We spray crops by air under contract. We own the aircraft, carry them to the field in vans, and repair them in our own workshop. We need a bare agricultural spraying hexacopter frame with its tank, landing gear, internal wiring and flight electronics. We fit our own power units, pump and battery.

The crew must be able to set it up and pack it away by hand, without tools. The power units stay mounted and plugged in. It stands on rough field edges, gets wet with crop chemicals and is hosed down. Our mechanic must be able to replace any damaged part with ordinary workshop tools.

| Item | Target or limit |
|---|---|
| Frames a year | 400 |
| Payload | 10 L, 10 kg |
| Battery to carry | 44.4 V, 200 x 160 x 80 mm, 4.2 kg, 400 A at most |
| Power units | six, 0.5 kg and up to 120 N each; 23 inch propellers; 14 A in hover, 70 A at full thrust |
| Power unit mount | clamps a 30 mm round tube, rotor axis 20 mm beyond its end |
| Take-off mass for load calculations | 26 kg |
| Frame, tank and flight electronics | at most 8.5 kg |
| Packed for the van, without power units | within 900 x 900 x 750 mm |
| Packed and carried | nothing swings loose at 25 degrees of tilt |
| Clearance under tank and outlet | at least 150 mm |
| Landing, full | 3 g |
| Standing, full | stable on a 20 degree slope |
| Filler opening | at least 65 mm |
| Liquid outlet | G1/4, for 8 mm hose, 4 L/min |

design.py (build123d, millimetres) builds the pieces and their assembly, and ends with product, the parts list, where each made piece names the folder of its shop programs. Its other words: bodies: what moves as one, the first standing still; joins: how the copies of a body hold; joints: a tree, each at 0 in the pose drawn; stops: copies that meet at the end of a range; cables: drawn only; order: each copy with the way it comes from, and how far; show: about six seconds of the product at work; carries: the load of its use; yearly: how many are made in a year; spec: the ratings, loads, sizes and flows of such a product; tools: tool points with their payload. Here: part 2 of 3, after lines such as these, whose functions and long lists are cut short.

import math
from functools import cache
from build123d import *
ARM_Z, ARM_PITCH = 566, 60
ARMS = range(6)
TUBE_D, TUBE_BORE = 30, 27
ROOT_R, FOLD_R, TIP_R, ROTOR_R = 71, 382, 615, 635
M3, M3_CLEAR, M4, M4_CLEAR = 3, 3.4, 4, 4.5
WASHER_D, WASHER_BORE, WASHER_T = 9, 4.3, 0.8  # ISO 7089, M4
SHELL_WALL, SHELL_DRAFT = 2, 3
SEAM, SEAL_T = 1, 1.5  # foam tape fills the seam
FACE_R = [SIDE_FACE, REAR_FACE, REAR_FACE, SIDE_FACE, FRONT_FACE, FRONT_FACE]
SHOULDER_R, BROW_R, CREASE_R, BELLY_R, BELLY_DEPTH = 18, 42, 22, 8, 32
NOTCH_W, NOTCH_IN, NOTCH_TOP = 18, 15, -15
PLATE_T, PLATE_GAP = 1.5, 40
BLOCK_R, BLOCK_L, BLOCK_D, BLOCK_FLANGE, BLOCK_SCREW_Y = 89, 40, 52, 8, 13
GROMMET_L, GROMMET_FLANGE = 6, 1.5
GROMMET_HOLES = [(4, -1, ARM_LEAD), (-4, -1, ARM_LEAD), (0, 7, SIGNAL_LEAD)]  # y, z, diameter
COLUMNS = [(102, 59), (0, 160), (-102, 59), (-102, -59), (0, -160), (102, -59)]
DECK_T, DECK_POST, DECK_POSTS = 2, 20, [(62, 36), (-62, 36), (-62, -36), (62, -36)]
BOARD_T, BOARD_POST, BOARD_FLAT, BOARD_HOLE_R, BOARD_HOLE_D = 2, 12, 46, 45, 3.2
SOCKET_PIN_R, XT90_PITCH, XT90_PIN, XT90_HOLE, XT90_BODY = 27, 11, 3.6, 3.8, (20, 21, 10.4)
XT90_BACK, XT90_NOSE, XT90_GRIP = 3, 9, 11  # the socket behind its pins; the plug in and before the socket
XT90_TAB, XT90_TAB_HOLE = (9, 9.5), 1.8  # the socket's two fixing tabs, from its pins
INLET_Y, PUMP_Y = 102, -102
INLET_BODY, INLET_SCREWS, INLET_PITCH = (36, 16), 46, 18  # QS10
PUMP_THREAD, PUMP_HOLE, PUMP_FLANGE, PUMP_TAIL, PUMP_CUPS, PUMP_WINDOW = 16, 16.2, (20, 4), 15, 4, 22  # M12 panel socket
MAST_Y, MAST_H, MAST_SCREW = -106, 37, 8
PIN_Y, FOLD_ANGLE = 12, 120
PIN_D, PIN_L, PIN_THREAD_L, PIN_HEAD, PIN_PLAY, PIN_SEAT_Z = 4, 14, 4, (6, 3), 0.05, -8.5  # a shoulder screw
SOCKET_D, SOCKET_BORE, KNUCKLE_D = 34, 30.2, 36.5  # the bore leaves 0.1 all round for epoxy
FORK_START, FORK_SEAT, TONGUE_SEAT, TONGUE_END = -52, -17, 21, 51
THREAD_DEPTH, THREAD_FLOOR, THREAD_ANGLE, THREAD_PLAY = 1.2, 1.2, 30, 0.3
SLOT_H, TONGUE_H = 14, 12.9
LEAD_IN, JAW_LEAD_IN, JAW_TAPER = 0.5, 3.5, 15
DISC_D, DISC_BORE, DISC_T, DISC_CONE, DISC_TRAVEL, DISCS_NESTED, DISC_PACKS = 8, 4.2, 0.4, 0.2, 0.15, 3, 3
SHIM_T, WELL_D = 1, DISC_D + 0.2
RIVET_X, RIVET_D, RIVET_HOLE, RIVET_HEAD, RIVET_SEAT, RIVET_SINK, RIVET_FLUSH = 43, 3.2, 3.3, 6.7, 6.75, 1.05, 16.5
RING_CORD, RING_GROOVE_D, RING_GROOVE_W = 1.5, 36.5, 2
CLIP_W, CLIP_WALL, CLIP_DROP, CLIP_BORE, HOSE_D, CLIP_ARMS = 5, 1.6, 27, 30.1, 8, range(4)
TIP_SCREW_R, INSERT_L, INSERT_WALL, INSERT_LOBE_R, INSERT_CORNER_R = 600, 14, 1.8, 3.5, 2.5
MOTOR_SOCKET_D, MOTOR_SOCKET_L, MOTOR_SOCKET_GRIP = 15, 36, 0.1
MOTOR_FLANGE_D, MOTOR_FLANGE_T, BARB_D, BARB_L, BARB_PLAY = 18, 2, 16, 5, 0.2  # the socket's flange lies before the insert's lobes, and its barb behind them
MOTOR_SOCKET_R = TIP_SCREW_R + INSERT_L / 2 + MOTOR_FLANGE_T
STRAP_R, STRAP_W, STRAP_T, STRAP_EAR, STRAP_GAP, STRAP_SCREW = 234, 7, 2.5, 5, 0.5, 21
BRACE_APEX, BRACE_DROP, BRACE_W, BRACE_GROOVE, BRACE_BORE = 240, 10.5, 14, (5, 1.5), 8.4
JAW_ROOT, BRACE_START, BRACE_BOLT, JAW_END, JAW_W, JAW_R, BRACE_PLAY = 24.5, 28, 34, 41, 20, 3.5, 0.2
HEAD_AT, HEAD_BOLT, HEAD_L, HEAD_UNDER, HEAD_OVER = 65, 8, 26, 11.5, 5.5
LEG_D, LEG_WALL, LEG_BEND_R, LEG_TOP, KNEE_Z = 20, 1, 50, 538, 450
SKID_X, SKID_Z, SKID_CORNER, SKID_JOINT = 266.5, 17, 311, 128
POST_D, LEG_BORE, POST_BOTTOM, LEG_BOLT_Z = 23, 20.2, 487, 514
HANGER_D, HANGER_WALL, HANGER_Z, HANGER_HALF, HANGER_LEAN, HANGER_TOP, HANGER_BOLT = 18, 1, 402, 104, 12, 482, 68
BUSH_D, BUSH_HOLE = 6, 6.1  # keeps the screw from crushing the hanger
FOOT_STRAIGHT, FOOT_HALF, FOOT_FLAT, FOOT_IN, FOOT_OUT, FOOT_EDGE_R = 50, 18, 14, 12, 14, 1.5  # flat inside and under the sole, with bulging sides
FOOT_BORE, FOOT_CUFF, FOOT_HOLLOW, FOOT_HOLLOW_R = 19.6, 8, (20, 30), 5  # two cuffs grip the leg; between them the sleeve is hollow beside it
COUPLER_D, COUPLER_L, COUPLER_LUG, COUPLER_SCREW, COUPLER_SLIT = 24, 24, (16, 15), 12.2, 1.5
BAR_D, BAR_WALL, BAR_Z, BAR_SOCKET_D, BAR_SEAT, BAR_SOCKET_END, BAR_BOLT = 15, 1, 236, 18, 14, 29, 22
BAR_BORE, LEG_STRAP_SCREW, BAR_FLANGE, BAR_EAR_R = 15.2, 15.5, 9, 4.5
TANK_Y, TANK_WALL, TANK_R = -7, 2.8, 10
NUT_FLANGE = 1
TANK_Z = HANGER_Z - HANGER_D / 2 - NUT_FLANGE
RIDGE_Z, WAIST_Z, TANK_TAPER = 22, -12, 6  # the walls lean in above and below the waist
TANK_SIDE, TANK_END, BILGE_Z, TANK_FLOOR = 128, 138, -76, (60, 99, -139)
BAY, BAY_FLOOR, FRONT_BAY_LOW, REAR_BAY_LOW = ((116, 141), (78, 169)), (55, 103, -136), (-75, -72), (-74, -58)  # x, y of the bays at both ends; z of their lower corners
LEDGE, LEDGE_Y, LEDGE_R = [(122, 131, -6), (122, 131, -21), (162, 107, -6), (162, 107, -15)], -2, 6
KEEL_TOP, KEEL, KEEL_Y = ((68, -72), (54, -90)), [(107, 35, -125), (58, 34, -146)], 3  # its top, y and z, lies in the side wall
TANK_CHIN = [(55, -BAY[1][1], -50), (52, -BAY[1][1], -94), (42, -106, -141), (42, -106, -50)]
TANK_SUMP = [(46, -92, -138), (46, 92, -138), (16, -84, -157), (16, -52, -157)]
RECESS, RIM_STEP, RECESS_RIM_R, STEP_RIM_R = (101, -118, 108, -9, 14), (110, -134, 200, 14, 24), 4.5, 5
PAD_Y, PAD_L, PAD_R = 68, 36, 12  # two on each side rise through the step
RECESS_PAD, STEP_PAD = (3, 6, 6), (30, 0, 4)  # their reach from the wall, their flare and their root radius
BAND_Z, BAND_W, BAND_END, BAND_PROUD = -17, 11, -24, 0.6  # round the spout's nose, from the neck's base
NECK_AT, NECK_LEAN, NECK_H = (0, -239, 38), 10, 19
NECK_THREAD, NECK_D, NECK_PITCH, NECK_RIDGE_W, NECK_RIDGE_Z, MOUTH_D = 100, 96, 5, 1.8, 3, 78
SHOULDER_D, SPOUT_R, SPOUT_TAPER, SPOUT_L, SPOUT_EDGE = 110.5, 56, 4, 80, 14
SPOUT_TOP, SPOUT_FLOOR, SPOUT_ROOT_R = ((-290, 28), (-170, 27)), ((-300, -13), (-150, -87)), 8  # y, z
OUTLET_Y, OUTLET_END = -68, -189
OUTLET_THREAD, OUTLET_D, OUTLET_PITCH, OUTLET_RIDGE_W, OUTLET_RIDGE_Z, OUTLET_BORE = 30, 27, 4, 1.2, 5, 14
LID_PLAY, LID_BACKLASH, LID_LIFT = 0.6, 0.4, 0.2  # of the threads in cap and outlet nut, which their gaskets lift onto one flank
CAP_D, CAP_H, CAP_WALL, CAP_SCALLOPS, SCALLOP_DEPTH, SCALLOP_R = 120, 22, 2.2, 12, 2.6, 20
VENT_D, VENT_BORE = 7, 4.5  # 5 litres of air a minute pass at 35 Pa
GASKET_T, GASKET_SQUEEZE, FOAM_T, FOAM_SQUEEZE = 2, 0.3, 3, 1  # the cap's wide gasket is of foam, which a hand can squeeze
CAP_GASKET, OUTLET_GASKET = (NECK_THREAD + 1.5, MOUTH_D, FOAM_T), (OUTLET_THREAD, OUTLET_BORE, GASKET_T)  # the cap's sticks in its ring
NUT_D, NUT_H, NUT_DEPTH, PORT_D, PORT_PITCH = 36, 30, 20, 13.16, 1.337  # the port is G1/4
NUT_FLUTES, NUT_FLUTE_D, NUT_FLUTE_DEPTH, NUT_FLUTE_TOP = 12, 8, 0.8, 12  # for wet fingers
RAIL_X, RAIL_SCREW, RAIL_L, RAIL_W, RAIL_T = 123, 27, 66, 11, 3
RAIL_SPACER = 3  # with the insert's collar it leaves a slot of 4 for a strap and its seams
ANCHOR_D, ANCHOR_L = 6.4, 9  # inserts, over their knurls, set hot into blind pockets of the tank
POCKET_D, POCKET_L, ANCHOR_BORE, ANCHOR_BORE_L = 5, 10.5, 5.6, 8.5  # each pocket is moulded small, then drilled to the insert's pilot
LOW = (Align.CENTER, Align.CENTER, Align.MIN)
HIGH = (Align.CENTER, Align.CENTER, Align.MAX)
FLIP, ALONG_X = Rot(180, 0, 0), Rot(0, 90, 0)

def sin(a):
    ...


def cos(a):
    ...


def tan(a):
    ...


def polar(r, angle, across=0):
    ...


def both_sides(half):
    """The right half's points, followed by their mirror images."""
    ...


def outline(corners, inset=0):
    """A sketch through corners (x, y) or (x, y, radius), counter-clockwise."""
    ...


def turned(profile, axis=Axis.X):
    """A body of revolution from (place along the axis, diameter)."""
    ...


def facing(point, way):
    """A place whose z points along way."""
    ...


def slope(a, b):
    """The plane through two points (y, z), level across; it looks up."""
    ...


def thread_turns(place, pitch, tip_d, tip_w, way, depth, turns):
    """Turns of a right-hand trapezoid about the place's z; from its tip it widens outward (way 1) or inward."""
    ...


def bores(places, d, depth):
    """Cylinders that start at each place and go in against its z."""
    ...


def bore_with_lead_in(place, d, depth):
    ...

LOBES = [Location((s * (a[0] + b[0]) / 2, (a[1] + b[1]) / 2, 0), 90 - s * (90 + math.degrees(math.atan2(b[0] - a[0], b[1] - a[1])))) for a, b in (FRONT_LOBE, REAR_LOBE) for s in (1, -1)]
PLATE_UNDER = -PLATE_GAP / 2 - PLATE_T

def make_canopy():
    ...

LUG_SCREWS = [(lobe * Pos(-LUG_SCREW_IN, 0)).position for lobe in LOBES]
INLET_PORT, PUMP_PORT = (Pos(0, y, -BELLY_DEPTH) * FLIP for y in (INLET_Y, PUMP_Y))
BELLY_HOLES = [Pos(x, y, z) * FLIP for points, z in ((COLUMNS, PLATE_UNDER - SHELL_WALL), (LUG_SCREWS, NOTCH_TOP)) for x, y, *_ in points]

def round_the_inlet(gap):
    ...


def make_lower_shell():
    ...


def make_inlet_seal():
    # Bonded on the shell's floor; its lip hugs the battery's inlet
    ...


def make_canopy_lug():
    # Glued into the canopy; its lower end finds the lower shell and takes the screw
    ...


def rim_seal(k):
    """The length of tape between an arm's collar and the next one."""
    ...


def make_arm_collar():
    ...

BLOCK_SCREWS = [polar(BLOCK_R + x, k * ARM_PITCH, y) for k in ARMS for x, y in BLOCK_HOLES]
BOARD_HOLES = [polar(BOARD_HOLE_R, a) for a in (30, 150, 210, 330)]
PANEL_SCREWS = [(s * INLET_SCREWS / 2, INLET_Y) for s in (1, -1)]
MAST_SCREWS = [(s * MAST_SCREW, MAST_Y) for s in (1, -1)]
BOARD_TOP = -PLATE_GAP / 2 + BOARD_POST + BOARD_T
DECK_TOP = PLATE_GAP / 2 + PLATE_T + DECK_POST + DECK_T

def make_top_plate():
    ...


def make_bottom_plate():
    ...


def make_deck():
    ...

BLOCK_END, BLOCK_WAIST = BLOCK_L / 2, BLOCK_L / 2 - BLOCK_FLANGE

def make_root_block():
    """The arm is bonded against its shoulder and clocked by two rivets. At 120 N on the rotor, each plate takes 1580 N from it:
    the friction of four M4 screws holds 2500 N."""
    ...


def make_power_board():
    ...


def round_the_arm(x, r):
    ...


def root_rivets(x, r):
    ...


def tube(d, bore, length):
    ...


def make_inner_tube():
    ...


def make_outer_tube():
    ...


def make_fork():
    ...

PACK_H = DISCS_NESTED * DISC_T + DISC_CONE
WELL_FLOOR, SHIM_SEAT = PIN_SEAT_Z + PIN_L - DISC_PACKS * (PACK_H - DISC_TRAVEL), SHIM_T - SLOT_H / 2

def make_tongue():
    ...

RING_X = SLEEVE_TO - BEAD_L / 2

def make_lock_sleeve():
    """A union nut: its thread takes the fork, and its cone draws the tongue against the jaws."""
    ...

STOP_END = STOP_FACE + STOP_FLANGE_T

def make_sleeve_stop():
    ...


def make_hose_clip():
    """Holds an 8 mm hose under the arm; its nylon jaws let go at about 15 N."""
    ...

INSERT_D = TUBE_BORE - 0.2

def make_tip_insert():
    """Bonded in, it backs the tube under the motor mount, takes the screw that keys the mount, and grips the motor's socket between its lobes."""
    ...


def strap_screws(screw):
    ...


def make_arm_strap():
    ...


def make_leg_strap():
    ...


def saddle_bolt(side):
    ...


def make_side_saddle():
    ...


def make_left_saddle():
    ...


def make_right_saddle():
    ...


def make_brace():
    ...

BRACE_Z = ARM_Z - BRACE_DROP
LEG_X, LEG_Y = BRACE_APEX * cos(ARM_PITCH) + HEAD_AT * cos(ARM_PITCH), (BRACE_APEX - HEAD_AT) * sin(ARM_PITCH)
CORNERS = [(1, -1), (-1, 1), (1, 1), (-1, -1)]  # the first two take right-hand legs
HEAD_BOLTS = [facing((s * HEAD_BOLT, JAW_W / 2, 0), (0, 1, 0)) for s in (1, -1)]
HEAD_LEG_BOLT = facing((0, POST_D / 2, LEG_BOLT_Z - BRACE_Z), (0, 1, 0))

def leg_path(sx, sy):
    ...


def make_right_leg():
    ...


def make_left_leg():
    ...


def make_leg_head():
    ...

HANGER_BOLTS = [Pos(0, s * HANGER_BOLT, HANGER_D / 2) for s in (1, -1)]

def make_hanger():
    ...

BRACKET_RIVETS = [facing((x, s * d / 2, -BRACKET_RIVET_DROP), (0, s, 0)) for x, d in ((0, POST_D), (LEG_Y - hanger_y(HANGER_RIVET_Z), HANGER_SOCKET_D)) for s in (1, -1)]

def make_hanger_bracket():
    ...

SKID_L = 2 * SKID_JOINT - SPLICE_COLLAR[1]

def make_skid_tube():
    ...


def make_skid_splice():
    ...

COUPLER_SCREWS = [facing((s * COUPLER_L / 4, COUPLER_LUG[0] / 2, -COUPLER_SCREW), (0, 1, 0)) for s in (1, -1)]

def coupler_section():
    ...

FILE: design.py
def make_skid_coupler():
    with BuildPart() as coupler:
        extrude(Plane.YZ * coupler_section(), amount=COUPLER_L / 2, both=True)
        Box(2 * COUPLER_L, COUPLER_SLIT, COUPLER_D, align=HIGH, mode=Mode.SUBTRACT)
        add(bores(COUPLER_SCREWS, M3_CLEAR, COUPLER_LUG[0] / 2) + bores(COUPLER_SCREWS, M3, COUPLER_LUG[0]), mode=Mode.SUBTRACT)
    return coupler.part


def leg_up(sx, sy):
    _, knee, corner, _ = leg_path(sx, sy)
    return (knee - corner).normalized()


FOOT_BEND = 180 - leg_up(1, 1).get_angle(Vector(0, -1, 0))
BAR_TILT = leg_up(1, 1).get_angle(Vector(1, 0, 0)) - 90


def foot_section():
    with BuildSketch() as section:
        with BuildLine():
            for s in (1, -1):
                ThreePointArc((-FOOT_IN, s * FOOT_FLAT), ((FOOT_OUT - FOOT_IN) / 2, s * FOOT_HALF), (FOOT_OUT, s * FOOT_FLAT))
            for x in (-FOOT_IN, FOOT_OUT):
                Line((x, -FOOT_FLAT), (x, FOOT_FLAT))
        make_face()
        fillet(section.vertices(), FOOT_EDGE_R)
    return section.sketch


def round_the_bend(section, straight):
    """The section, drawn about the leg's axis, carried round the foot's bend and on along both straights."""
    start = Rot(0, 0, -FOOT_BEND / 2) * Pos(LEG_BEND_R, 0) * (Plane.XZ * section)
    with BuildPart() as body:
        revolve(start, Axis.Z, FOOT_BEND)
        for s, end in ((-1, start), (1, Rot(0, 0, FOOT_BEND) * start)):
            extrude(end, amount=straight, dir=(*polar(1, s * (FOOT_BEND / 2 + 90)), 0))
    return body.part


def foot_mandrel(straight):
    """The room inside the foot."""
    with BuildSketch() as cuff:
        Circle(FOOT_BORE / 2)
    with BuildSketch() as hollow:
        RectangleRounded(*FOOT_HOLLOW, FOOT_HOLLOW_R)
    with BuildPart() as mandrel:
        add(round_the_bend(hollow.sketch, FOOT_STRAIGHT - FOOT_CUFF))
        add(round_the_bend(cuff.sketch, straight))
    return mandrel.part


def make_foot():
    """One rubber sleeve, pushed wet along the leg and round its bend."""
    with BuildPart() as foot:
        add(round_the_bend(foot_section(), FOOT_STRAIGHT))
        add(foot_mandrel(FOOT_STRAIGHT + 1), mode=Mode.SUBTRACT)
    return foot.part


# In the bar's socket, x runs up the leg and z points at the other leg; this place has z along the bar.
BAR_AXIS = Rot(0, BAR_TILT, 0)
BAR_CROSS_BOLT = BAR_AXIS * facing((0, BAR_SOCKET_D / 2, BAR_BOLT), (0, 1, 0))
BAR_SCREW_HOLES = [facing((0, s * LEG_STRAP_SCREW, STRAP_GAP), (0, 0, -1)) for s in (1, -1)]


def on_leg(sx, sy, z):
    corner, up = leg_path(sx, sy)[2], leg_up(sx, sy)
    return corner + up * ((z - corner.Z) / up.Z)


BAR_L = 2 * (on_leg(1, 1, BAR_Z).X - BAR_SEAT)
BAR_HOLES = [facing((x, BAR_D / 2, 0), (0, 1, 0)) for x in (BAR_BOLT - BAR_SEAT, BAR_L - BAR_BOLT + BAR_SEAT)]


def make_bar_socket():
    with BuildPart() as socket:
        with BuildSketch(Plane(BAR_AXIS).offset(-5)) as flange:
            Circle(BAR_SOCKET_D / 2)
            with Locations((-1, 0)):
                SlotCenterToCenter(2 * LEG_STRAP_SCREW, 2 * BAR_EAR_R, rotation=90)
            fillet(flange.vertices().filter_by(lambda v: 1 < abs(v.Y) < BAR_SOCKET_D / 2), 4.5)
        extrude(amount=BAR_FLANGE + 5)
        add(bores([BAR_AXIS * Pos(0, 0, BAR_SOCKET_END)], BAR_SOCKET_D, BAR_SOCKET_END))
        split(bisect_by=Plane.XY.offset(STRAP_GAP), keep=Keep.TOP)
        Cylinder(LEG_D / 2, 40, rotation=(0, 90, 0), mode=Mode.SUBTRACT)
        add(bore_with_lead_in(BAR_AXIS * Pos(0, 0, BAR_SOCKET_END), BAR_BORE, BAR_SOCKET_END - BAR_SEAT), mode=Mode.SUBTRACT)
        add(bores([BAR_CROSS_BOLT], M3_CLEAR, BAR_SOCKET_D) + bores(BAR_SCREW_HOLES, M3, 12), mode=Mode.SUBTRACT)
    return socket.part


def make_cross_bar():
    with BuildPart() as bar:
        add(tube(BAR_D, BAR_D - 2 * BAR_WALL, BAR_L))
        add(bores(BAR_HOLES, M3_CLEAR, BAR_D), mode=Mode.SUBTRACT)
    return bar.part


# ======== Tank
NECK = Location(NECK_AT, (NECK_LEAN, 0, 0))


def pillow(corners, radius):
    """A convex body round the corners, with all edges rounded."""
    with BuildPart() as body:
        ConvexPolyhedron(corners)
        offset(amount=radius)
    return body.part


def spout(inset):
    with BuildPart() as body:
        with BuildSketch(Plane(NECK)):
            with BuildLine():
                nose = CenterArc((0, 0), SPOUT_R - SPOUT_EDGE, 180 - SPOUT_TAPER, 180 + 2 * SPOUT_TAPER)
                Polyline(nose @ 1, nose @ 1 + (nose % 1) * SPOUT_L, nose @ 0 - (nose % 0) * SPOUT_L, nose @ 0)
            make_face()
        extrude(amount=-170)
        split(bisect_by=slope(*SPOUT_TOP).offset(-SPOUT_EDGE), keep=Keep.BOTTOM)
        split(bisect_by=slope(*SPOUT_FLOOR).offset(SPOUT_EDGE), keep=Keep.TOP)
        offset(amount=SPOUT_EDGE - inset)
    return body.part


def neck(inset):
    step = (SHOULDER_D - NECK_D) / 2
    with BuildPart() as body:
        with BuildSketch(Plane(NECK * Rot(90, 0, 0))):
            add(outline(both_sides([(SHOULDER_D / 2, -60), (SHOULDER_D / 2, -step, 5), (NECK_D / 2, 0), (NECK_D / 2, NECK_H, 4.5)]), inset))
            split(bisect_by=Plane.YZ)
        revolve(axis=NECK.z_axis)
        split(bisect_by=slope(*SPOUT_TOP).offset(-SPOUT_EDGE - 2), keep=Keep.TOP)
    return body.part


def both_ends(corners, middle=0):
    return [(x, middle + s * y, z) for x, y, z in corners for s in (-1, 1)]


def lean(z):
    """How far the walls have come in at this height."""
    return abs(z - WAIST_Z) * tan(TANK_TAPER)


def bay(way, top, lows):
    """Corners of the bay at the front (way -1) or the rear."""
    corners = [(x - lean(z), y, z) for (x, y), low in zip(BAY, lows) for z in sorted({top, WAIST_Z, low})] + [BAY_FLOOR, (*BAY_FLOOR[:2], top)]
    return [(x, way * y, z) for x, y, z in corners]


def well(size, pad, grow):
    """A hollow in the tank's top, with the pads left standing in its sides."""
    (half, front, rear, floor, radius), (reach, flare, root_r) = size, pad
    flank = [(half, PAD_L / 2 + flare, root_r), (half - reach, PAD_L / 2, PAD_R)]
    side = [(x, middle + s * y, r) for middle in (-PAD_Y, PAD_Y) for s in (-1, 1) for x, y, r in flank[::-s]]
    depth = RIDGE_Z + 1 - floor
    with BuildPart() as hollow:
        with BuildSketch(Plane.XY.offset(floor + depth)):
            add(outline(both_sides([(half, front, radius), *side, (half, rear, radius)]), -grow - depth * tan(TANK_TAPER)))
        extrude(amount=depth + grow, dir=(0, 0, -1), taper=TANK_TAPER)
        fillet(hollow.faces().sort_by(Axis.Z)[0].edges(), 2 + grow)
    return hollow.part


@cache
def tank_form(inset):
    """The tank as a shut solid, smaller by inset all round."""
    top = RIDGE_Z - TANK_R
    trunk = both_ends([(TANK_SIDE - lean(z), TANK_END - lean(z), z) for z in (top, WAIST_Z, BILGE_Z)] + [TANK_FLOOR])
    keel = both_ends([(TANK_SIDE - lean(z), y, z) for y, z in KEEL_TOP] + KEEL, KEEL_Y)
    with BuildPart() as body:
        add(pillow(both_sides(trunk), TANK_R - inset))
        add([pillow([(s * x, y, z) for x, y, z in both_ends(LEDGE, LEDGE_Y)], LEDGE_R - inset) for s in (1, -1)])
        fillet(body.edges(Select.NEW), 3 + inset)
        for corners in (bay(1, WAIST_Z, REAR_BAY_LOW), bay(-1, top, FRONT_BAY_LOW), keel, TANK_CHIN, TANK_SUMP):
            add(pillow(both_sides(corners), TANK_R - inset))
            fillet(body.edges(Select.NEW), 2 + inset)
        add(spout(inset))
        fillet(body.edges(Select.NEW), SPOUT_ROOT_R + inset)
        for size, pad, rim_r in ((RIM_STEP, STEP_PAD, STEP_RIM_R), (RECESS, RECESS_PAD, RECESS_RIM_R)):
            add(well(size, pad, inset), mode=Mode.SUBTRACT)
            fillet(body.edges(Select.NEW), rim_r - inset)
        add(neck(inset))
        with Locations((0, OUTLET_Y, OUTLET_END + inset)):
            Cylinder(OUTLET_D / 2 - inset, 35, align=LOW)
        fillet(body.edges(Select.NEW), 1 + inset)
        fillet(body.edges().sort_by(Axis.Z)[0], 3.2 - inset)
    return body.part


HANGER_NUTS = [(sx * LEG_X, s * HANGER_BOLT - TANK_Y, 0) for sx in (1, -1) for s in (1, -1)]
RAIL_NUTS = [(sx * RAIL_X, s * RAIL_SCREW, RIDGE_Z) for sx in (1, -1) for s in (1, -1)]
TANK_NUTS = [Pos(p) for p in HANGER_NUTS + RAIL_NUTS]
OUTLET = facing((0, OUTLET_Y, OUTLET_END), (0, 0, -1))


def spout_band():
    with BuildPart() as band:
        with BuildSketch(Plane(NECK * Plane.YZ.location)):
            with Locations((BAND_END - SPOUT_R / 2, BAND_Z)):
                SlotOverall(SPOUT_R, BAND_W)
        extrude(amount=SPOUT_R + 1, both=True)
        add(spout(-BAND_PROUD), mode=Mode.INTERSECT)
    return band.part


def insert_pocket(coat=0):
    """A pin of the mould leaves it; with a coat, the boss that the melt lays over the pin, so that the wall has no hole there."""
    with BuildPart() as body:
        with Locations((0, 0, -coat / 2)):
            Cylinder(POCKET_D / 2 + coat, POCKET_L + coat / 2, align=HIGH)
        fillet(body.edges().sort_by(Axis.Z)[0], 1.2 + coat)
    return body.part


def insert_bore():
    return turned([(0, 0), (0, ANCHOR_BORE), (-ANCHOR_BORE_L, ANCHOR_BORE), (-ANCHOR_BORE_L - ANCHOR_BORE / 2 / tan(59), 0)], Axis.Z)


def tank_outside():
    with BuildPart() as body:
        add(tank_form(0))
        add(spout_band())
        add(thread_turns(NECK * Pos(0, 0, NECK_RIDGE_Z), NECK_PITCH, NECK_THREAD, NECK_RIDGE_W, -1, (NECK_THREAD - NECK_D) / 2, 2))
        add(thread_turns(Pos(0, OUTLET_Y, OUTLET_END + OUTLET_RIDGE_Z), OUTLET_PITCH, OUTLET_THREAD, OUTLET_RIDGE_W, -1, (OUTLET_THREAD - OUTLET_D) / 2, 3))
    return body.part


def make_tank():
    with BuildPart() as tank:
        add(tank_outside())
        add(tank_form(TANK_WALL), mode=Mode.SUBTRACT)
        add([place * insert_pocket(TANK_WALL) for place in TANK_NUTS])
        with Locations(*[(x + math.copysign(POCKET_D / 2 + TANK_WALL, x), y, z - TANK_WALL) for x, y, z in RAIL_NUTS]):  # the melt bridges from these to the ridge's edge
            Box(2 * TANK_WALL, POCKET_D, TANK_WALL / 2, align=HIGH)
        add([place * insert_pocket() for place in TANK_NUTS], mode=Mode.SUBTRACT)
        add([place * insert_bore() for place in TANK_NUTS], mode=Mode.SUBTRACT)
        add(bores([NECK * Pos(0, 0, NECK_H + 1)], MOUTH_D, 6) + bores([OUTLET], OUTLET_BORE, 5), mode=Mode.SUBTRACT)
    return tank.part


CAP_SEAT = NECK_H + FOAM_T - FOAM_SQUEEZE
CAP_BORE, CAP_RING_WALL, CAP_RIM = NECK_THREAD + LID_PLAY, (1.8, 1.4), CAP_WALL - CAP_H  # the ring's wall at its root and its rim
CAP_THREAD_START, CAP_TURNS = 216, 2  # degrees from the start of the neck's thread
CAP_THREAD_Z = NECK_RIDGE_Z - CAP_SEAT + LID_LIFT + (CAP_THREAD_START / 360 - 0.5) * NECK_PITCH


def cap_outline(inset):
    with BuildSketch() as rim:
        Circle(CAP_D / 2 - inset)
        with PolarLocations(CAP_D / 2 - SCALLOP_DEPTH + SCALLOP_R, CAP_SCALLOPS):
            Circle(SCALLOP_R + inset, mode=Mode.SUBTRACT)
        fillet(rim.vertices(), 8 - inset)
    return rim.sketch


def make_filler_cap():
    """Its origin is the middle of the face that presses the gasket."""
    depth, (root_d, rim_d) = (NECK_THREAD - NECK_D) / 2, (CAP_BORE + 2 * wall for wall in CAP_RING_WALL)
    crest = NECK_PITCH - NECK_RIDGE_W - LID_BACKLASH - 2 * depth * tan(THREAD_ANGLE / 2)
    with BuildPart() as cap:
        loft([Pos(0, 0, CAP_RIM) * cap_outline(0), Pos(0, 0, CAP_WALL) * cap_outline(0.6)])
        fillet(cap.faces().sort_by(Axis.Z)[-1].edges(), 2)
        loft([Pos(0, 0, CAP_RIM) * cap_outline(CAP_WALL), cap_outline(CAP_WALL + 0.55)], mode=Mode.SUBTRACT)
        add(turned([(0, CAP_BORE), (0, root_d), (CAP_RIM, rim_d), (CAP_RIM, CAP_BORE)], Axis.Z))
        add(thread_turns(Location((0, 0, CAP_THREAD_Z), CAP_THREAD_START), NECK_PITCH, NECK_D + LID_PLAY, crest, 1, depth, CAP_TURNS))
        add(turned([(CAP_WALL, 15), (CAP_WALL + 1.2, 17), (CAP_WALL + 1.2, 20), (CAP_WALL, 23)], Axis.Z))  # guards the vent
        with BuildSketch(Plane.XY.offset(CAP_WALL)):
            with PolarLocations(33, 3, start_angle=225):
                SlotOverall(32, 2.5)
        extrude(amount=0.7, taper=20)
        add(bores([Pos(0, 0, CAP_WALL)], VENT_D, CAP_WALL), mode=Mode.SUBTRACT)
    return cap.part


def flat_ring(d, bore, thick):
    with BuildPart() as ring:
        Cylinder(d / 2, thick, align=LOW)
        Hole(bore / 2)
    return ring.part


def make_cap_gasket():
    return flat_ring(*CAP_GASKET)


def make_outlet_gasket():
    return flat_ring(*OUTLET_GASKET)


STRAINER_D, STRAINER_TIGHT, STRAINER_T = 16, 0.1, 0.5  # it lies inside the band that the gasket seals
NUT_RELIEF, NUT_RELIEF_D, NUT_BORE, NUT_BOTTOM = 4.5, OUTLET_THREAD + LID_PLAY + 0.2, OUTLET_D + LID_PLAY, NUT_DEPTH - NUT_H
NUT_GROOVE = GASKET_T - GASKET_SQUEEZE + OUTLET_RIDGE_Z - OUTLET_PITCH - LID_LIFT
NUT_CHAMFER = (NUT_RELIEF_D - NUT_BORE) / 2  # at both ends of the thread
NUT_MOUTH = [(NUT_DEPTH, NUT_RELIEF_D), (NUT_DEPTH - NUT_CHAMFER, NUT_BORE)]
NUT_OUTSIDE = [(NUT_DEPTH, NUT_D - 1), (NUT_DEPTH - 0.5, NUT_D), (NUT_BOTTOM + 8, NUT_D), (NUT_BOTTOM + 6, NUT_D - 4), (NUT_BOTTOM + 6, 22), (NUT_BOTTOM, 20)]
NUT_FLUTE_AT = [polar(NUT_D / 2 - NUT_FLUTE_DEPTH + NUT_FLUTE_D / 2, n * 360 / NUT_FLUTES) for n in range(NUT_FLUTES)]


def make_outlet_nut():
    """Its origin is the middle of the floor that presses the gasket."""
    with BuildPart() as nut:
        add(turned([*NUT_OUTSIDE, (NUT_BOTTOM, PORT_D), (-STRAINER_T, PORT_D), (-STRAINER_T, STRAINER_D), (0, STRAINER_D), (0, NUT_RELIEF_D), (NUT_RELIEF, NUT_RELIEF_D),
                    (NUT_RELIEF + NUT_CHAMFER, NUT_BORE), *NUT_MOUTH[::-1]], Axis.Z))
        for turn in thread_turns(Pos(0, 0, NUT_GROOVE), OUTLET_PITCH, OUTLET_THREAD + LID_PLAY, OUTLET_RIDGE_W + LID_BACKLASH, -1, (OUTLET_THREAD - OUTLET_D) / 2, 5):
            add(turn, mode=Mode.SUBTRACT)
        add(bores([Pos(x, y, NUT_FLUTE_TOP) for x, y in NUT_FLUTE_AT], NUT_FLUTE_D, NUT_H), mode=Mode.SUBTRACT)
    return nut.part


def make_strap_bar():
    """The battery's straps pass under it."""
    with BuildPart() as bar:
        with BuildSketch():
            SlotOverall(RAIL_L, RAIL_W, rotation=90)
            with Locations((0, RAIL_SCREW), (0, -RAIL_SCREW)):
                Circle(M4_CLEAR / 2, mode=Mode.SUBTRACT)
        extrude(amount=RAIL_T)
    return bar.part


# ======== Bought parts
def socket_screw(d, length, button=False):
    """ISO 4762, or ISO 7380 with a button head."""
    head, high, key = {(3, False): (5.5, 3, 2.5), (4, False): (7, 4, 3), (3, True): (5.7, 1.65, 2), (4, True): (7.6, 2.2, 2.5)}[d, button]
    crown = [(0.15 * high, head), (0.6 * high, 0.8 * head), (high, 0.5 * head)] if button else [(0.9 * high, head), (high, 0.9 * head)]
    with BuildPart() as screw:
        add(turned([(-length, 0), (-length, 0.78 * d), (0.12 * d - length, d), (0, d), (0, head), *crown, (high, 0)], Axis.Z))
        with BuildSketch(Plane.XY.offset(high)):
            RegularPolygon(key / 2, 6, major_radius=False)
        extrude(amount=-0.55 * high, mode=Mode.SUBTRACT)
    return screw.part


def hexagon(flats, high, bore):
    with BuildPart() as body:
        with BuildSketch():
            RegularPolygon(flats / 2, 6, major_radius=False)
            Circle(bore / 2, mode=Mode.SUBTRACT)
        extrude(amount=high)
    return body.part


def make_locknut():
    with BuildPart() as nut:
        add(hexagon(5.5, 2.4, M3))
        add(turned([(2.4, M3), (2.4, 5.2), (4, 4.4), (4, M3)], Axis.Z))
    return nut.part


def make_standoff(length):
    return hexagon(5.5, length, M3)


def blind_rivet(grip, sink):
    rim, crown = (0.15, 0.25) if sink else (0.45, 1.3)
    return turned([(crown - 0.3, 0), (crown - 0.3, 2), (crown, 2), (crown - 0.1, 4.2), (rim, RIVET_HEAD), (0, RIVET_HEAD), (-sink, RIVET_D), (-grip, RIVET_D), (-grip - 0.4, 4.3),
                   (-grip - 1.3, 4.6), (-grip - RIVET_D, 3.4), (-grip - 4.4, 2.4), (-grip - 4.4, 0)], Axis.Z)


def make_tank_nut():
    """A flanged insert; the wall melts into its knurls and barbs as it is pressed in hot."""
    with BuildPart() as nut:
        add(turned([(NUT_FLANGE, M4), (NUT_FLANGE, WASHER_D), (0, WASHER_D), (0, ANCHOR_BORE), (2 * LEAD_IN - ANCHOR_L, ANCHOR_BORE), (-ANCHOR_L, ANCHOR_BORE - 2 * LEAD_IN), (-ANCHOR_L, M4)], Axis.Z))
    return nut.part


def make_fold_pin():
    """Its origin is the end of its shoulder."""
    head, top = PIN_HEAD[0], PIN_L + PIN_HEAD[1]
    with BuildPart() as pin:
        add(turned([(-PIN_THREAD_L, 0), (-PIN_THREAD_L, M3 - 0.8), (0.4 - PIN_THREAD_L, M3), (0, M3), (0, PIN_D), (PIN_L, PIN_D), (PIN_L, head), (top - 0.3, head), (top, head - 0.6), (top, 0)], Axis.Z))
        with BuildSketch(Plane.XY.offset(top)):
            RegularPolygon(1.25, 6, major_radius=False)
        extrude(amount=-2, mode=Mode.SUBTRACT)
    return pin.part


def make_disc_springs():
    """The stack at its free height; the packs face each other in turn."""
    with BuildPart() as stack:
        with BuildSketch(Plane.XZ):
            for pack in range(DISC_PACKS):
                inside, outside = (0, DISC_CONE) if pack % 2 else (DISC_CONE, 0)
                for n in range(DISCS_NESTED):
                    with Locations((0, pack * PACK_H + n * DISC_T)):
                        thick = DISC_T - 0.01
                        Polygon((DISC_BORE / 2, inside), (DISC_D / 2, outside), (DISC_D / 2, outside + thick), (DISC_BORE / 2, inside + thick), align=None)
        revolve(axis=Axis.Z)
    return stack.part

def make_root_grommet():
    """Shuts the arm off from the electronics, and keeps the leads off the tube's edge."""
    grip = TUBE_BORE + 0.8
    with BuildPart() as grommet:
        add(turned([(-GROMMET_FLANGE, 0), (-GROMMET_FLANGE, TUBE_D), (0, TUBE_D), (0, grip), (GROMMET_L - 1, grip), (GROMMET_L, TUBE_BORE - 1), (GROMMET_L, TUBE_BORE - 4), (1, TUBE_BORE - 4), (1, 0)]))
        for y, z, d in GROMMET_HOLES:
            add(bores([facing((GROMMET_L, y, z), (1, 0, 0))], d, 2 * GROMMET_L), mode=Mode.SUBTRACT)
    return grommet.part


def make_lug_insert():
    return turned([(0, M3), (0, M3 + 1), (-6, M3 + 1), (-6, M3)], Axis.Z)


def make_friction_ring():
    with BuildPart() as ring:
        Torus((SOCKET_D + RING_CORD) / 2 - 0.1, RING_CORD / 2)
    return ring.part


def make_vent_valve():
    """Lets air in as the tank drains, and keeps splashes in."""
    stem, bill = VENT_D + 0.1, -CAP_WALL - 9

    def wedge(half, tip_z, tip):
        with BuildSketch(Plane.YZ) as side:
            Polygon(*both_sides([(tip, tip_z), (half, -CAP_WALL - 1.5), (half, 2)]), align=None)
        return side.sketch

    with BuildPart() as passage:
        add(bores([Pos(0, 0, 1)], VENT_BORE, 1 - bill))
        extrude(wedge(VENT_BORE / 2 + 0.1, bill + 0.5, 0.05), amount=stem, both=True, mode=Mode.INTERSECT)
    with BuildPart() as valve:
        add(turned([(0.8, 0), (0.8, stem + 3), (0, stem + 3), (0, stem), (-CAP_WALL, stem), (-CAP_WALL, stem + 1), (-CAP_WALL - 1.5, stem - 0.6), (bill, stem - 0.6), (bill, 0)], Axis.Z))
        extrude(wedge(stem, bill, 0.5), amount=stem, both=True, mode=Mode.INTERSECT)
        add(passage.part, mode=Mode.SUBTRACT)
    return valve.part


def make_strainer():
    with BuildPart() as mesh:
        Cylinder((STRAINER_D + STRAINER_TIGHT) / 2, STRAINER_T, align=LOW)
        with GridLocations(3, 3, 3, 3):
            Box(2.6, 2.6, 2, mode=Mode.SUBTRACT)
    return mesh.part


ELBOW_AXIS, ELBOW_REACH, ELBOW_BODY, ELBOW_BORE, ELBOW_THREAD_L = 15.5, 23.5, 15, 5.6, 7


def make_elbow():
    with BuildPart() as elbow:
        add(hexagon(16, 5.5, ELBOW_BORE))
        add(turned([(-ELBOW_THREAD_L, 0), (-ELBOW_THREAD_L, PORT_D - 1.6), (0.8 - ELBOW_THREAD_L, PORT_D), (0, PORT_D), (0, ELBOW_BODY), (ELBOW_AXIS, ELBOW_BODY), (ELBOW_AXIS, 0)], Axis.Z))
        with Locations((0, 0, ELBOW_AXIS)):
            Sphere(ELBOW_BODY / 2 - 0.1)
            add(turned([(0, 0), (0, ELBOW_BODY - 0.4), (ELBOW_REACH - 2.5, ELBOW_BODY - 0.4), (ELBOW_REACH - 2.5, 10), (ELBOW_REACH - 1.4, 10), (ELBOW_REACH - 1.4, 12), (ELBOW_REACH, 12), (ELBOW_REACH, 0)]))
            add(turned([(-2, 0), (-2, ELBOW_BORE - 0.2), (5, ELBOW_BORE - 0.2), (5, HOSE_D + 0.2), (ELBOW_REACH, HOSE_D + 0.2), (ELBOW_REACH, 0)]), mode=Mode.SUBTRACT)
        add(bores([Pos(0, 0, ELBOW_AXIS)], ELBOW_BORE, 30), mode=Mode.SUBTRACT)
    return elbow.part


def keyed(size, grow=0):
    """A plug's nose, 1 inside its body; two cut corners key it."""
    half, high = size[0] / 2 - 1 + grow, size[1] / 2 - 1 + grow
    return outline([(-half, -high), (half - 2, -high), (half, 2 - high), (half, high - 2), (half - 2, high), (-half, high)])


def make_arm_socket():
    """XT90 for boards, lying; its origin is between its pins, on the board."""
    with BuildPart() as socket:
        with Locations((-XT90_BACK, 0, 0)):
            Box(*XT90_BODY, align=(Align.MIN, Align.CENTER, Align.MIN))
        extrude(Pos(XT90_BODY[0] - XT90_BACK, 0, XT90_BODY[2] / 2) * (Plane.YZ * keyed(XT90_BODY[1:])), amount=-XT90_NOSE - 0.5, mode=Mode.SUBTRACT)
        add(bores([Pos(0, s * XT90_PITCH / 2) for s in (1, -1)], XT90_PIN, BOARD_T + 1.5))
        with Locations(*[(XT90_TAB[0], s * XT90_TAB[1]) for s in (1, -1)]):
            Box(1.5, 0.5, BOARD_T + 1, align=HIGH)
    return socket.part


def make_arm_plug():
    """XT90 for leads; its nose points to -x from the origin."""
    with BuildPart() as plug:
        Box(XT90_GRIP, *XT90_BODY[1:], align=(Align.MIN, Align.CENTER, Align.CENTER))
        extrude(Plane.YZ * keyed(XT90_BODY[1:], 0.02), amount=-XT90_NOSE)
    return plug.part


def make_motor_plug():
    """Its mouth is at the origin and looks to +x; the power unit's plug is pushed in from the tube's end. The flange takes that push, and the barb the pull."""
    d, tail, catch = MOTOR_SOCKET_D, -MOTOR_SOCKET_L, -MOTOR_FLANGE_T - INSERT_L - BARB_PLAY
    with BuildPart() as plug:
        add(turned([(tail, 0), (tail, d - 3), (tail + 8, d), (catch - BARB_L, d), (catch - 1, BARB_D), (catch, BARB_D), (catch, d),
                    (-MOTOR_FLANGE_T, d), (-MOTOR_FLANGE_T, MOTOR_FLANGE_D), (0, MOTOR_FLANGE_D), (0, d - 2.6), (-10, d - 2.6), (-10, 0)]))
        add(bores([facing((-3, s * 2.8, -1), (1, 0, 0)) for s in (1, -1)], 3.5, 8))
        with Locations((-10, 0, d / 2 - 1.6)):
            Box(9, 1.6, 1.4, align=(Align.MIN, Align.CENTER, Align.CENTER))  # the key
    return plug.part


PANEL_FLANGE, PANEL_TOP = 2.5, 9


def make_battery_inlet():
    mouth = -PLATE_T - BELLY_DEPTH - PLATE_UNDER
    with BuildPart() as body:
        with BuildSketch():
            RectangleRounded(INLET_SCREWS + 8, INLET_BODY[1] + 3, 3)
            with Locations((INLET_SCREWS / 2, 0), (-INLET_SCREWS / 2, 0)):
                Circle(1.6, mode=Mode.SUBTRACT)
        extrude(amount=PANEL_FLANGE)
        extrude(Pos(0, 0, mouth) * round_the_inlet(0), amount=4 - mouth)
        chamfer(body.faces().sort_by(Axis.Z)[0].edges(), LEAD_IN)
        extrude(Pos(0, 0, mouth) * keyed(INLET_BODY, -0.6), amount=11, mode=Mode.SUBTRACT)
        add(bores([Pos(s * INLET_PITCH / 2, 0, PANEL_TOP) for s in (1, -1)], 10, PANEL_TOP - mouth - 1))
    return body.part


def make_pump_socket():
    """Its origin is the seat of its flange, which has a sealing ring; the plug comes from +z."""
    flange, face = PUMP_FLANGE
    with BuildPart() as socket:
        add(turned([(-PUMP_TAIL, 0), (-PUMP_TAIL, PUMP_THREAD), (0, PUMP_THREAD), (0, flange), (face - 0.4, flange), (face, flange - 0.8), (face, 12), (face - 9, 12), (face - 9, 8.4),
                    (face - 0.5, 8.4), (face - 0.5, 0)], Axis.Z))
        add(bores([Pos(x, y, -PUMP_TAIL) for x, y in [(0, 0), *[polar(2.75, a) for a in range(45, 360, 90)]]], 1.4, PUMP_CUPS))
    return socket.part


def make_receiver_mast():
    """Lifts the compass away from the power leads, and the aerial above the modules."""
    with BuildPart() as mast:
        add(turned([(0, 0), (0, 24), (5, 24), (5, 8), (MAST_H - 2, 8), (MAST_H - 2, 40), (MAST_H, 40), (MAST_H, 0)], Axis.Z))
        add(bores([Pos(s * MAST_SCREW, 0, 5) for s in (1, -1)], M3, 5), mode=Mode.SUBTRACT)
    return mast.part


def module(size):
    with BuildPart() as case:
        Box(*size, align=LOW)
        fillet(case.edges().filter_by(Axis.Z), 3)
        chamfer(case.faces().sort_by(Axis.Z)[-1].edges(), 1)
    return case.part


CONTROLLER, POWER_MODULE, RECEIVER, SATELLITE = (73, 46, 18), (53, 34, 14), (51, 38, 13), (60, 14)
POWER_MODULE_Y, RECEIVER_Y = -57, 54


def make_satellite_receiver():
    d, high = SATELLITE
    return turned([(0, 0), (0, d), (high - 4, d), (high, d - 10), (high, 0)], Axis.Z)


# ======== Places
BODY = Pos(0, 0, ARM_Z)
TANK = Pos(0, TANK_Y, TANK_Z)


def arm(k, r=0):
    return BODY * Rot(0, 0, k * ARM_PITCH) * Pos(r, 0, 0)


def fold(k):
    return arm(k, FOLD_R)


def on_body(points, z):
    return [BODY * Pos(x, y, z) for x, y, *_ in points]


def through(bolts, grip):
    """Places for nuts on the far side."""
    return [bolt * Pos(0, 0, -grip) * FLIP for bolt in bolts]


def brace_place(sx, sy):
    """x runs from the front or rear arm to the side arm."""
    return Location(Plane((sx * BRACE_APEX * cos(ARM_PITCH), sy * BRACE_APEX * sin(ARM_PITCH), BRACE_Z), x_dir=(sx * cos(ARM_PITCH), -sy * sin(ARM_PITCH), 0), z_dir=(0, 0, 1)))


def head_place(sx, sy):
    """y points outboard."""
    return brace_place(sx, sy) * Pos(HEAD_AT, 0) * Rot(0, 0, 90 - 90 * sx * sy)


def foot_place(sx, sy):
    corner, up, along = leg_path(sx, sy)[2], leg_up(sx, sy), Vector(0, -sy, 0)
    inward = (up + along).normalized()
    return Location(Plane(corner + inward * (LEG_BEND_R / cos(FOOT_BEND / 2)), x_dir=-inward, z_dir=up.cross(along)))


def bar_socket_place(sx, sy):
    up = leg_up(sx, sy)
    return Location(Plane(on_leg(sx, sy, BAR_Z), x_dir=up, z_dir=Vector(-sx, 0, 0) + up * (sx * up.X)))


def bar_place(sy):
    socket = bar_socket_place(-1, sy) * BAR_AXIS
    return socket * Pos(0, 0, BAR_SEAT) * Rot(0, -90, 0)


PLATE_TOP = PLATE_GAP / 2 + PLATE_T
SADDLES = {"Side saddle": (0, 3), "Left saddle": (2, 5), "Right saddle": (1, 4)}
STRAPS = [arm(k, STRAP_R) for k in ARMS]
BRACES = [brace_place(*c) for c in CORNERS]
HEADS = [head_place(*c) * Rot(0, 0, 180) for c in CORNERS]
LEG_BOLTS = [head * HEAD_LEG_BOLT for head in HEADS]
BRACKETS = [Location((sx * LEG_X, sy * LEG_Y, POST_BOTTOM), -90 * sy) for sx, sy in CORNERS]
HANGERS = [Pos(sx * LEG_X, 0, HANGER_Z) for sx in (1, -1)]
TANK_SCREWS = [hanger * hole for hanger in HANGERS for hole in HANGER_BOLTS]
COUPLERS = [Location((sx * SKID_X, sy * SKID_JOINT, SKID_Z), 90 * sx) for sx, sy in CORNERS]
BAR_SOCKETS = [bar_socket_place(*c) for c in CORNERS]
SADDLE_BOLTS = [arm(k, STRAP_R) * saddle_bolt(side) for k, sides in enumerate(((1, -1), (-1,), (1,), (1, -1), (-1,), (1,))) for side in sides]
BRACE_BOLTS = SADDLE_BOLTS + [head * Rot(0, 0, 180) * bolt for head in HEADS for bolt in HEAD_BOLTS]
BAR_BOLTS = [socket * BAR_AXIS * facing((0, sx * sy * BAR_SOCKET_D / 2, BAR_BOLT), (0, sx * sy, 0)) for socket, (sx, sy) in zip(BAR_SOCKETS, CORNERS)]
ROOT_SCREWS = [place * FLIP for place in on_body(BLOCK_SCREWS, PLATE_UNDER)] + on_body(BLOCK_SCREWS, PLATE_TOP)
CONNECTOR_BOLTS = on_body(PANEL_SCREWS, PANEL_FLANGE - PLATE_GAP / 2)
CAP = TANK * NECK * Pos(0, 0, CAP_SEAT)
OUTLET_NUT = TANK * Pos(0, OUTLET_Y, OUTLET_END - GASKET_T + GASKET_SQUEEZE)
ELBOW = OUTLET_NUT * Pos(0, 0, NUT_BOTTOM) * Rot(0, 0, 90) * FLIP
SOCKET_MOUTH, PLUG_Z = SOCKET_PIN_R + XT90_BODY[0] - XT90_BACK, BOARD_TOP + XT90_BODY[2] / 2
INSERT_Z = (TUBE_BORE - INSERT_D) / 2

if __name__ == "__main__":
    block, collar, lug, inner, outer = make_root_block(), make_arm_collar(), make_canopy_lug(), make_inner_tube(), make_outer_tube()
    fork, tongue, sleeve, stop, clip, insert = make_fork(), make_tongue(), make_lock_sleeve(), make_sleeve_stop(), make_hose_clip(), make_tip_insert()
    side_saddle, left_saddle, right_saddle, arm_strap, brace = make_side_saddle(), make_left_saddle(), make_right_saddle(), make_arm_strap(), make_brace()
    right_leg, left_leg, head, bracket, hanger, skid = make_right_leg(), make_left_leg(), make_leg_head(), make_hanger_bracket(), make_hanger(), make_skid_tube()
    coupler, foot, bar_socket, leg_strap, bar, strap_bar = make_skid_coupler(), make_foot(), make_bar_socket(), make_leg_strap(), make_cross_bar(), make_strap_bar()
    locknut, tank_nut, pin, ring, lug_insert, socket, plug = make_locknut(), make_tank_nut(), make_fold_pin(), make_friction_ring(), make_lug_insert(), make_arm_socket(), make_arm_plug()
    shim, washer, bush = flat_ring(DISC_D, PIN_D + 0.1, SHIM_T), flat_ring(WASHER_D, WASHER_BORE, WASHER_T), flat_ring(BUSH_D, WASHER_BORE, HANGER_D)
    flush_rivet, dome_rivet, springs, spacer = blind_rivet(3.1, RIVET_SINK), blind_rivet(2.6, 0), make_disc_springs(), flat_ring(8, WASHER_BORE, RAIL_SPACER)
    grommet, rear_seal, front_seal, splice, motor_plug = make_root_grommet(), rim_seal(0), rim_seal(5), make_skid_splice(), make_motor_plug()
    column, deck_post, board_post = make_standoff(PLATE_GAP), make_standoff(DECK_POST), make_standoff(BOARD_POST)
    m3 = {length: socket_screw(M3, length) for length in (6, 10, 12, 16, 25, 30)}
    m4 = {length: socket_screw(M4, length) for length in (6, 8, 25)}
    button8, button12 = socket_screw(M3, 8, True), socket_screw(M4, 12, True)
    assembly = Compound(children=[
        BODY * Pos(0, 0, PLATE_UNDER) * make_bottom_plate(),  # Bottom plate-1
        BODY * Pos(0, 0, PLATE_GAP / 2) * make_top_plate(),  # Top plate-1
        *[arm(k, BLOCK_R) * block for k in ARMS],  # Root block
        *[arm(k, BLOCK_R) * place * flush_rivet for k in ARMS for place in root_rivets(0, RIVET_FLUSH)],  # Root rivet
        *[place * m4[8] for place in ROOT_SCREWS],  # Root screw
        *[place * column for place in on_body(COLUMNS, -PLATE_GAP / 2)],  # Column
        *[place * m3[6] for place in on_body(COLUMNS, PLATE_TOP)],  # Column screw
        *[place * board_post for place in on_body(BOARD_HOLES, -PLATE_GAP / 2)],  # Board post
        *[place * m3[6] for place in [p * FLIP for p in on_body(BOARD_HOLES, PLATE_UNDER)] + on_body(BOARD_HOLES, BOARD_TOP)],  # Board screw
        BODY * Pos(0, 0, BOARD_TOP - BOARD_T) * make_power_board(),  # Power board-1
        *[arm(k, SOCKET_PIN_R) * Pos(0, 0, BOARD_TOP) * socket for k in ARMS],  # Arm socket
        *[arm(k, SOCKET_MOUTH) * Pos(0, 0, PLUG_Z) * plug for k in ARMS],  # Arm plug
        BODY * Pos(0, INLET_Y, -PLATE_GAP / 2) * make_battery_inlet(),  # Battery inlet-1
        BODY * Pos(0, INLET_Y, SHELL_WALL - BELLY_DEPTH) * make_inlet_seal(),  # Inlet seal-1
        BODY * PUMP_PORT * make_pump_socket(),  # Pump socket-1
        BODY * Pos(0, PUMP_Y, SHELL_WALL - BELLY_DEPTH) * hexagon(19, 3, PUMP_THREAD),  # Pump socket nut-1
        *[place * m3[10] for place in CONNECTOR_BOLTS],  # Connector bolt
        *[place * locknut for place in through(CONNECTOR_BOLTS, PANEL_FLANGE + PLATE_T)],  # Connector nut
        *[place * deck_post for place in on_body(DECK_POSTS, PLATE_TOP)],  # Deck post
        *[place * m3[6] for place in [p * FLIP for p in on_body(DECK_POSTS, PLATE_GAP / 2)] + on_body(DECK_POSTS, DECK_TOP)],  # Deck screw
        BODY * Pos(0, 0, DECK_TOP - DECK_T) * make_deck(),  # Deck-1
        BODY * Pos(0, 0, DECK_TOP) * module(CONTROLLER),  # Flight controller-1
        BODY * Pos(0, POWER_MODULE_Y, DECK_TOP) * module(POWER_MODULE),  # Power module-1
        BODY * Pos(0, RECEIVER_Y, DECK_TOP) * module(RECEIVER),  # Radio receiver-1
        BODY * Pos(0, MAST_Y, PLATE_TOP) * make_receiver_mast(),  # Receiver mast-1
        *[place * FLIP * m3[6] for place in on_body(MAST_SCREWS, PLATE_GAP / 2)],  # Mast screw
        BODY * Pos(0, MAST_Y, PLATE_TOP + MAST_H) * make_satellite_receiver(),  # Satellite receiver-1
        BODY * make_lower_shell(),  # Lower shell-1
        BODY * rim_seal(4),  # Nose seal-1
        *[BODY * side * front_seal for side in (Pos(), Rot(0, 180, 0))],  # Front seal
        *[BODY * side * rear_seal for side in (Pos(), Rot(0, 180, 0))],  # Rear seal
        BODY * rim_seal(1),  # Tail seal-1
        BODY * make_canopy(),  # Canopy-1
        *[BODY * lobe * lug for lobe in LOBES],  # Canopy lug
        *[place * FLIP * lug_insert for place in on_body(LUG_SCREWS, NOTCH_TOP + SHELL_WALL)],  # Lug insert
        *[BODY * place * button8 for place in BELLY_HOLES],  # Shell screw
        *[arm(k, FACE_R[k]) * collar for k in ARMS],  # Arm collar
        *[arm(k, ROOT_R) * inner for k in ARMS],  # Inner tube
        *[arm(k, BLOCK_R - BLOCK_END) * grommet for k in ARMS],  # Root grommet
        *[fold(k) * fork for k in ARMS],  # Fork
        *[fold(k) * place * flush_rivet for k in ARMS for place in round_the_arm(-RIVET_X, RIVET_FLUSH)],  # Fork rivet
        *[fold(k) * Pos(0, PIN_Y, PIN_SEAT_Z) * pin for k in ARMS],  # Fold pin
        *[fold(k) * Pos(0, PIN_Y, -SLOT_H / 2) * shim for k in ARMS],  # Fold washer
        *[fold(k) * Pos(0, PIN_Y, WELL_FLOOR) * springs for k in ARMS],  # Disc springs
        *[fold(k) * tongue for k in ARMS],  # Tongue
        *[fold(k) * Pos(TONGUE_SEAT, 0) * outer for k in ARMS],  # Outer tube
        *[fold(k) * place * flush_rivet for k in ARMS for place in round_the_arm(RIVET_X, RIVET_FLUSH)],  # Tongue rivet
        *[fold(k) * sleeve for k in ARMS],  # Lock sleeve
        *[fold(k) * Pos(RING_X, 0) * ALONG_X * ring for k in ARMS],  # Friction ring
        *[fold(k) * stop for k in ARMS],  # Sleeve stop
        *[fold(k) * Pos(STOP_END, 0) * clip for k in CLIP_ARMS],  # Hose clip
        *[arm(k, MOTOR_SOCKET_R) * Pos(0, 0, INSERT_Z) * motor_plug for k in ARMS],  # Motor plug
        *[arm(k, TIP_SCREW_R) * Pos(0, 0, INSERT_Z) * insert for k in ARMS],  # Tip insert
        *[arm(k, TIP_SCREW_R) * Pos(0, 0, TUBE_D / 2) * m4[6] for k in ARMS],  # Tip screw
        *[STRAPS[k] * side_saddle for k in SADDLES["Side saddle"]],  # Side saddle
        *[STRAPS[k] * left_saddle for k in SADDLES["Left saddle"]],  # Left saddle
        *[STRAPS[k] * right_saddle for k in SADDLES["Right saddle"]],  # Right saddle
        *[place * arm_strap for place in STRAPS],  # Arm strap
        *[place * hole * m3[12] for place in STRAPS for hole in strap_screws(STRAP_SCREW)],  # Strap screw
        *[place * brace for place in BRACES],  # Brace
        *[place * m3[25] for place in BRACE_BOLTS],  # Brace bolt
        *[place * locknut for place in through(BRACE_BOLTS, JAW_W)],  # Brace nut
        *[place * head for place in HEADS],  # Leg head
        *[place * m3[30] for place in LEG_BOLTS],  # Leg bolt
        *[place * locknut for place in through(LEG_BOLTS, POST_D)],  # Leg nut
        *[Location(leg_path(*c)[0], 90 - 90 * c[0]) * right_leg for c in CORNERS[:2]],  # Right leg
        *[Location(leg_path(*c)[0], 90 - 90 * c[0]) * left_leg for c in CORNERS[2:]],  # Left leg
        *[place * bracket for place in BRACKETS],  # Hanger bracket
        *[place * hole * dome_rivet for place in BRACKETS for hole in BRACKET_RIVETS],  # Bracket rivet
        *[place * hanger for place in HANGERS],  # Hanger
        *[Location((sx * SKID_X, -SKID_L / 2, SKID_Z), 90) * skid for sx in (1, -1)],  # Skid tube
        *[place * splice for place in COUPLERS],  # Skid splice
        *[place * coupler for place in COUPLERS],  # Skid coupler
        *[place * hole * m3[16] for place in COUPLERS for hole in COUPLER_SCREWS],  # Coupler screw
        *[foot_place(*c) * foot for c in CORNERS],  # Foot
        *[bar_place(sy) * bar for sy in (-1, 1)],  # Cross bar
        *[place * bar_socket for place in BAR_SOCKETS],  # Bar socket
        *[place * FLIP * leg_strap for place in BAR_SOCKETS],  # Leg strap
        *[place * FLIP * hole * m3[12] for place in BAR_SOCKETS for hole in strap_screws(LEG_STRAP_SCREW)],  # Bar screw
        *[place * m3[25] for place in BAR_BOLTS],  # Bar bolt
        *[place * locknut for place in through(BAR_BOLTS, BAR_SOCKET_D)],  # Bar nut
        TANK * make_tank(),  # Tank-1
        *[TANK * place * tank_nut for place in TANK_NUTS],  # Tank nut
        *[place * FLIP * bush for place in TANK_SCREWS],  # Hanger bush
        *[place * washer for place in TANK_SCREWS],  # Hanger washer
        *[place * Pos(0, 0, WASHER_T) * m4[25] for place in TANK_SCREWS],  # Hanger screw
        *[TANK * Pos(p) * Pos(0, 0, NUT_FLANGE) * spacer for p in RAIL_NUTS],  # Bar spacer
        *[TANK * Pos(sx * RAIL_X, 0, RIDGE_Z + NUT_FLANGE + RAIL_SPACER) * strap_bar for sx in (1, -1)],  # Strap bar
        *[TANK * Pos(p) * Pos(0, 0, NUT_FLANGE + RAIL_SPACER + RAIL_T) * button12 for p in RAIL_NUTS],  # Strap bar screw
        CAP * make_filler_cap(),  # Filler cap-1
        CAP * Pos(0, 0, -FOAM_T) * make_cap_gasket(),  # Cap gasket-1
        CAP * Pos(0, 0, CAP_WALL) * make_vent_valve(),  # Vent valve-1
        OUTLET_NUT * make_outlet_nut(),  # Outlet nut-1
        OUTLET_NUT * make_outlet_gasket(),  # Outlet gasket-1
        OUTLET_NUT * Pos(0, 0, -STRAINER_T) * make_strainer(),  # Strainer-1
        ELBOW * make_elbow(),  # Outlet elbow-1
    ])

# ======== The product
BLACK, GRAPHITE, RED, RUBBER = "#2b2b2d anodised", "#38393c anodised", "#ee1414 plastic", "black rubber"
T6 = "aluminium 6061-T6"
MADE = {
    "Canopy": ("ASA", RED), "Lower shell": ("ASA", RED), "Canopy lug": ("ASA", RED), "Arm collar": ("rubber EPDM", RUBBER), "Inlet seal": ("rubber EPDM", RUBBER),
    "Top plate": (T6, GRAPHITE), "Bottom plate": (T6, GRAPHITE), "Deck": ("phenolic laminate", "black plastic"), "Root block": (T6, BLACK), "Power board": ("FR4", "green plastic"),
    "Inner tube": (T6, GRAPHITE), "Outer tube": (T6, GRAPHITE), "Fork": (T6, BLACK), "Tongue": (T6, BLACK), "Lock sleeve": (T6, BLACK), "Sleeve stop": ("TPU", "black plastic"),
    "Hose clip": ("PA6", "black plastic"), "Tip insert": (T6, GRAPHITE),
    "Side saddle": (T6, BLACK), "Left saddle": (T6, BLACK), "Right saddle": (T6, BLACK), "Arm strap": (T6, BLACK), "Brace": (T6, BLACK),
    "Leg head": (T6, BLACK), "Right leg": (T6, BLACK), "Left leg": (T6, BLACK), "Hanger bracket": (T6, BLACK), "Hanger": (T6, BLACK), "Skid tube": (T6, BLACK), "Skid coupler": (T6, BLACK),
    "Skid splice": (T6, BLACK), "Foot": ("rubber EPDM", RUBBER), "Cross bar": (T6, BLACK), "Bar socket": (T6, BLACK), "Leg strap": (T6, BLACK),
    "Tank": ("HDPE", "#dcdcda plastic"), "Filler cap": ("PP", "black plastic"), "Cap gasket": ("foam", RUBBER), "Outlet nut": ("acetal (POM)", "black plastic"),
    "Outlet gasket": ("rubber FKM", RUBBER), "Strap bar": (T6, BLACK),
}


def thread(male, d, pitch, start, end):
    return {"male": male, "d": d, "pitch": pitch, "from": list(start), "to": list(end)}


def unit(name, material, finish, grams, **more):
    return {"bought": name, "material": material, "finish": finish, "grams": grams, **more}


def standoff(length, grams):
    return unit(f"hexagon standoff M3 x {length}, female-female, 5.5 across flats, aluminium", "aluminium", "aluminium", grams,
                threads=[thread(False, M3, 0.5, (0, 0, z), (0, 0, length / 2)) for z in (0, length)])


STANDARD = {
    "ISO4762 M3x6": ["Column screw", "Board screw", "Deck screw", "Mast screw"], "ISO4762 M3x10": ["Connector bolt"], "ISO4762 M3x12": ["Strap screw", "Bar screw"], "ISO4762 M3x16": ["Coupler screw"],
    "ISO4762 M3x25": ["Brace bolt", "Bar bolt"], "ISO4762 M3x30": ["Leg bolt"], "ISO4762 M4x6": ["Tip screw"], "ISO4762 M4x8": ["Root screw"], "ISO4762 M4x25": ["Hanger screw"],
    "ISO7380 M3x8": ["Shell screw"], "ISO7380 M4x12": ["Strap bar screw"], "ISO10511 M3": ["Connector nut", "Brace nut", "Leg nut", "Bar nut"], "ISO7089 M4": ["Hanger washer"],
}
pieces = {name: {"folder": name.lower().replace(" ", "_"), "material": material, "finish": finish} for name, (material, finish) in MADE.items()}
pieces |= {name: {"bought": size, "material": "stainless steel 304", "finish": "stainless steel"} for size, names in STANDARD.items() for name in names}
SEALS = {"Nose seal": 1, "Front seal": 2, "Rear seal": 2, "Tail seal": 1}
pieces |= {name: unit(f"self-adhesive closed-cell foam tape {SHELL_WALL} x {SEAL_T}, cut to length", "foam", RED, 0.2) for name in SEALS}
pieces |= {
    "Column": standoff(PLATE_GAP, 2.1), "Board post": standoff(BOARD_POST, 0.6), "Deck post": standoff(DECK_POST, 1.1),
    "Lug insert": {"bought": "INSERT M3x6"}, "Bar spacer": unit(f"round spacer M4 x {RAIL_SPACER}, bore 4.3, outside 8, nylon", "PA6", "black plastic", 0.12),
    "Friction ring": {"bought": "ORING 34x1.5", "material": "rubber NBR"},
    "Fold pin": unit("precision shoulder screw 4 x 14, M3 x 4, head 6 x 3, hardened stainless steel", "stainless steel 420", "stainless steel", 2.2,
                     threads=[thread(True, M3, 0.5, (0, 0, 0), (0, 0, -PIN_THREAD_L))]),
    "Fold washer": unit("friction washer 4.1 x 8 x 1, phenolic laminate", "phenolic laminate", "brown plastic", 0.05),
    "Disc springs": unit("stack of nine disc springs DIN 2093 A, 8 x 4.2 x 0.4, 210 N each, stainless steel", "stainless spring steel 301", "stainless steel", 1, flexible=True),
    "Hanger bush": unit("round spacer M4 x 18, plain, outside 6, stainless steel", "stainless steel 304", "stainless steel", 2),
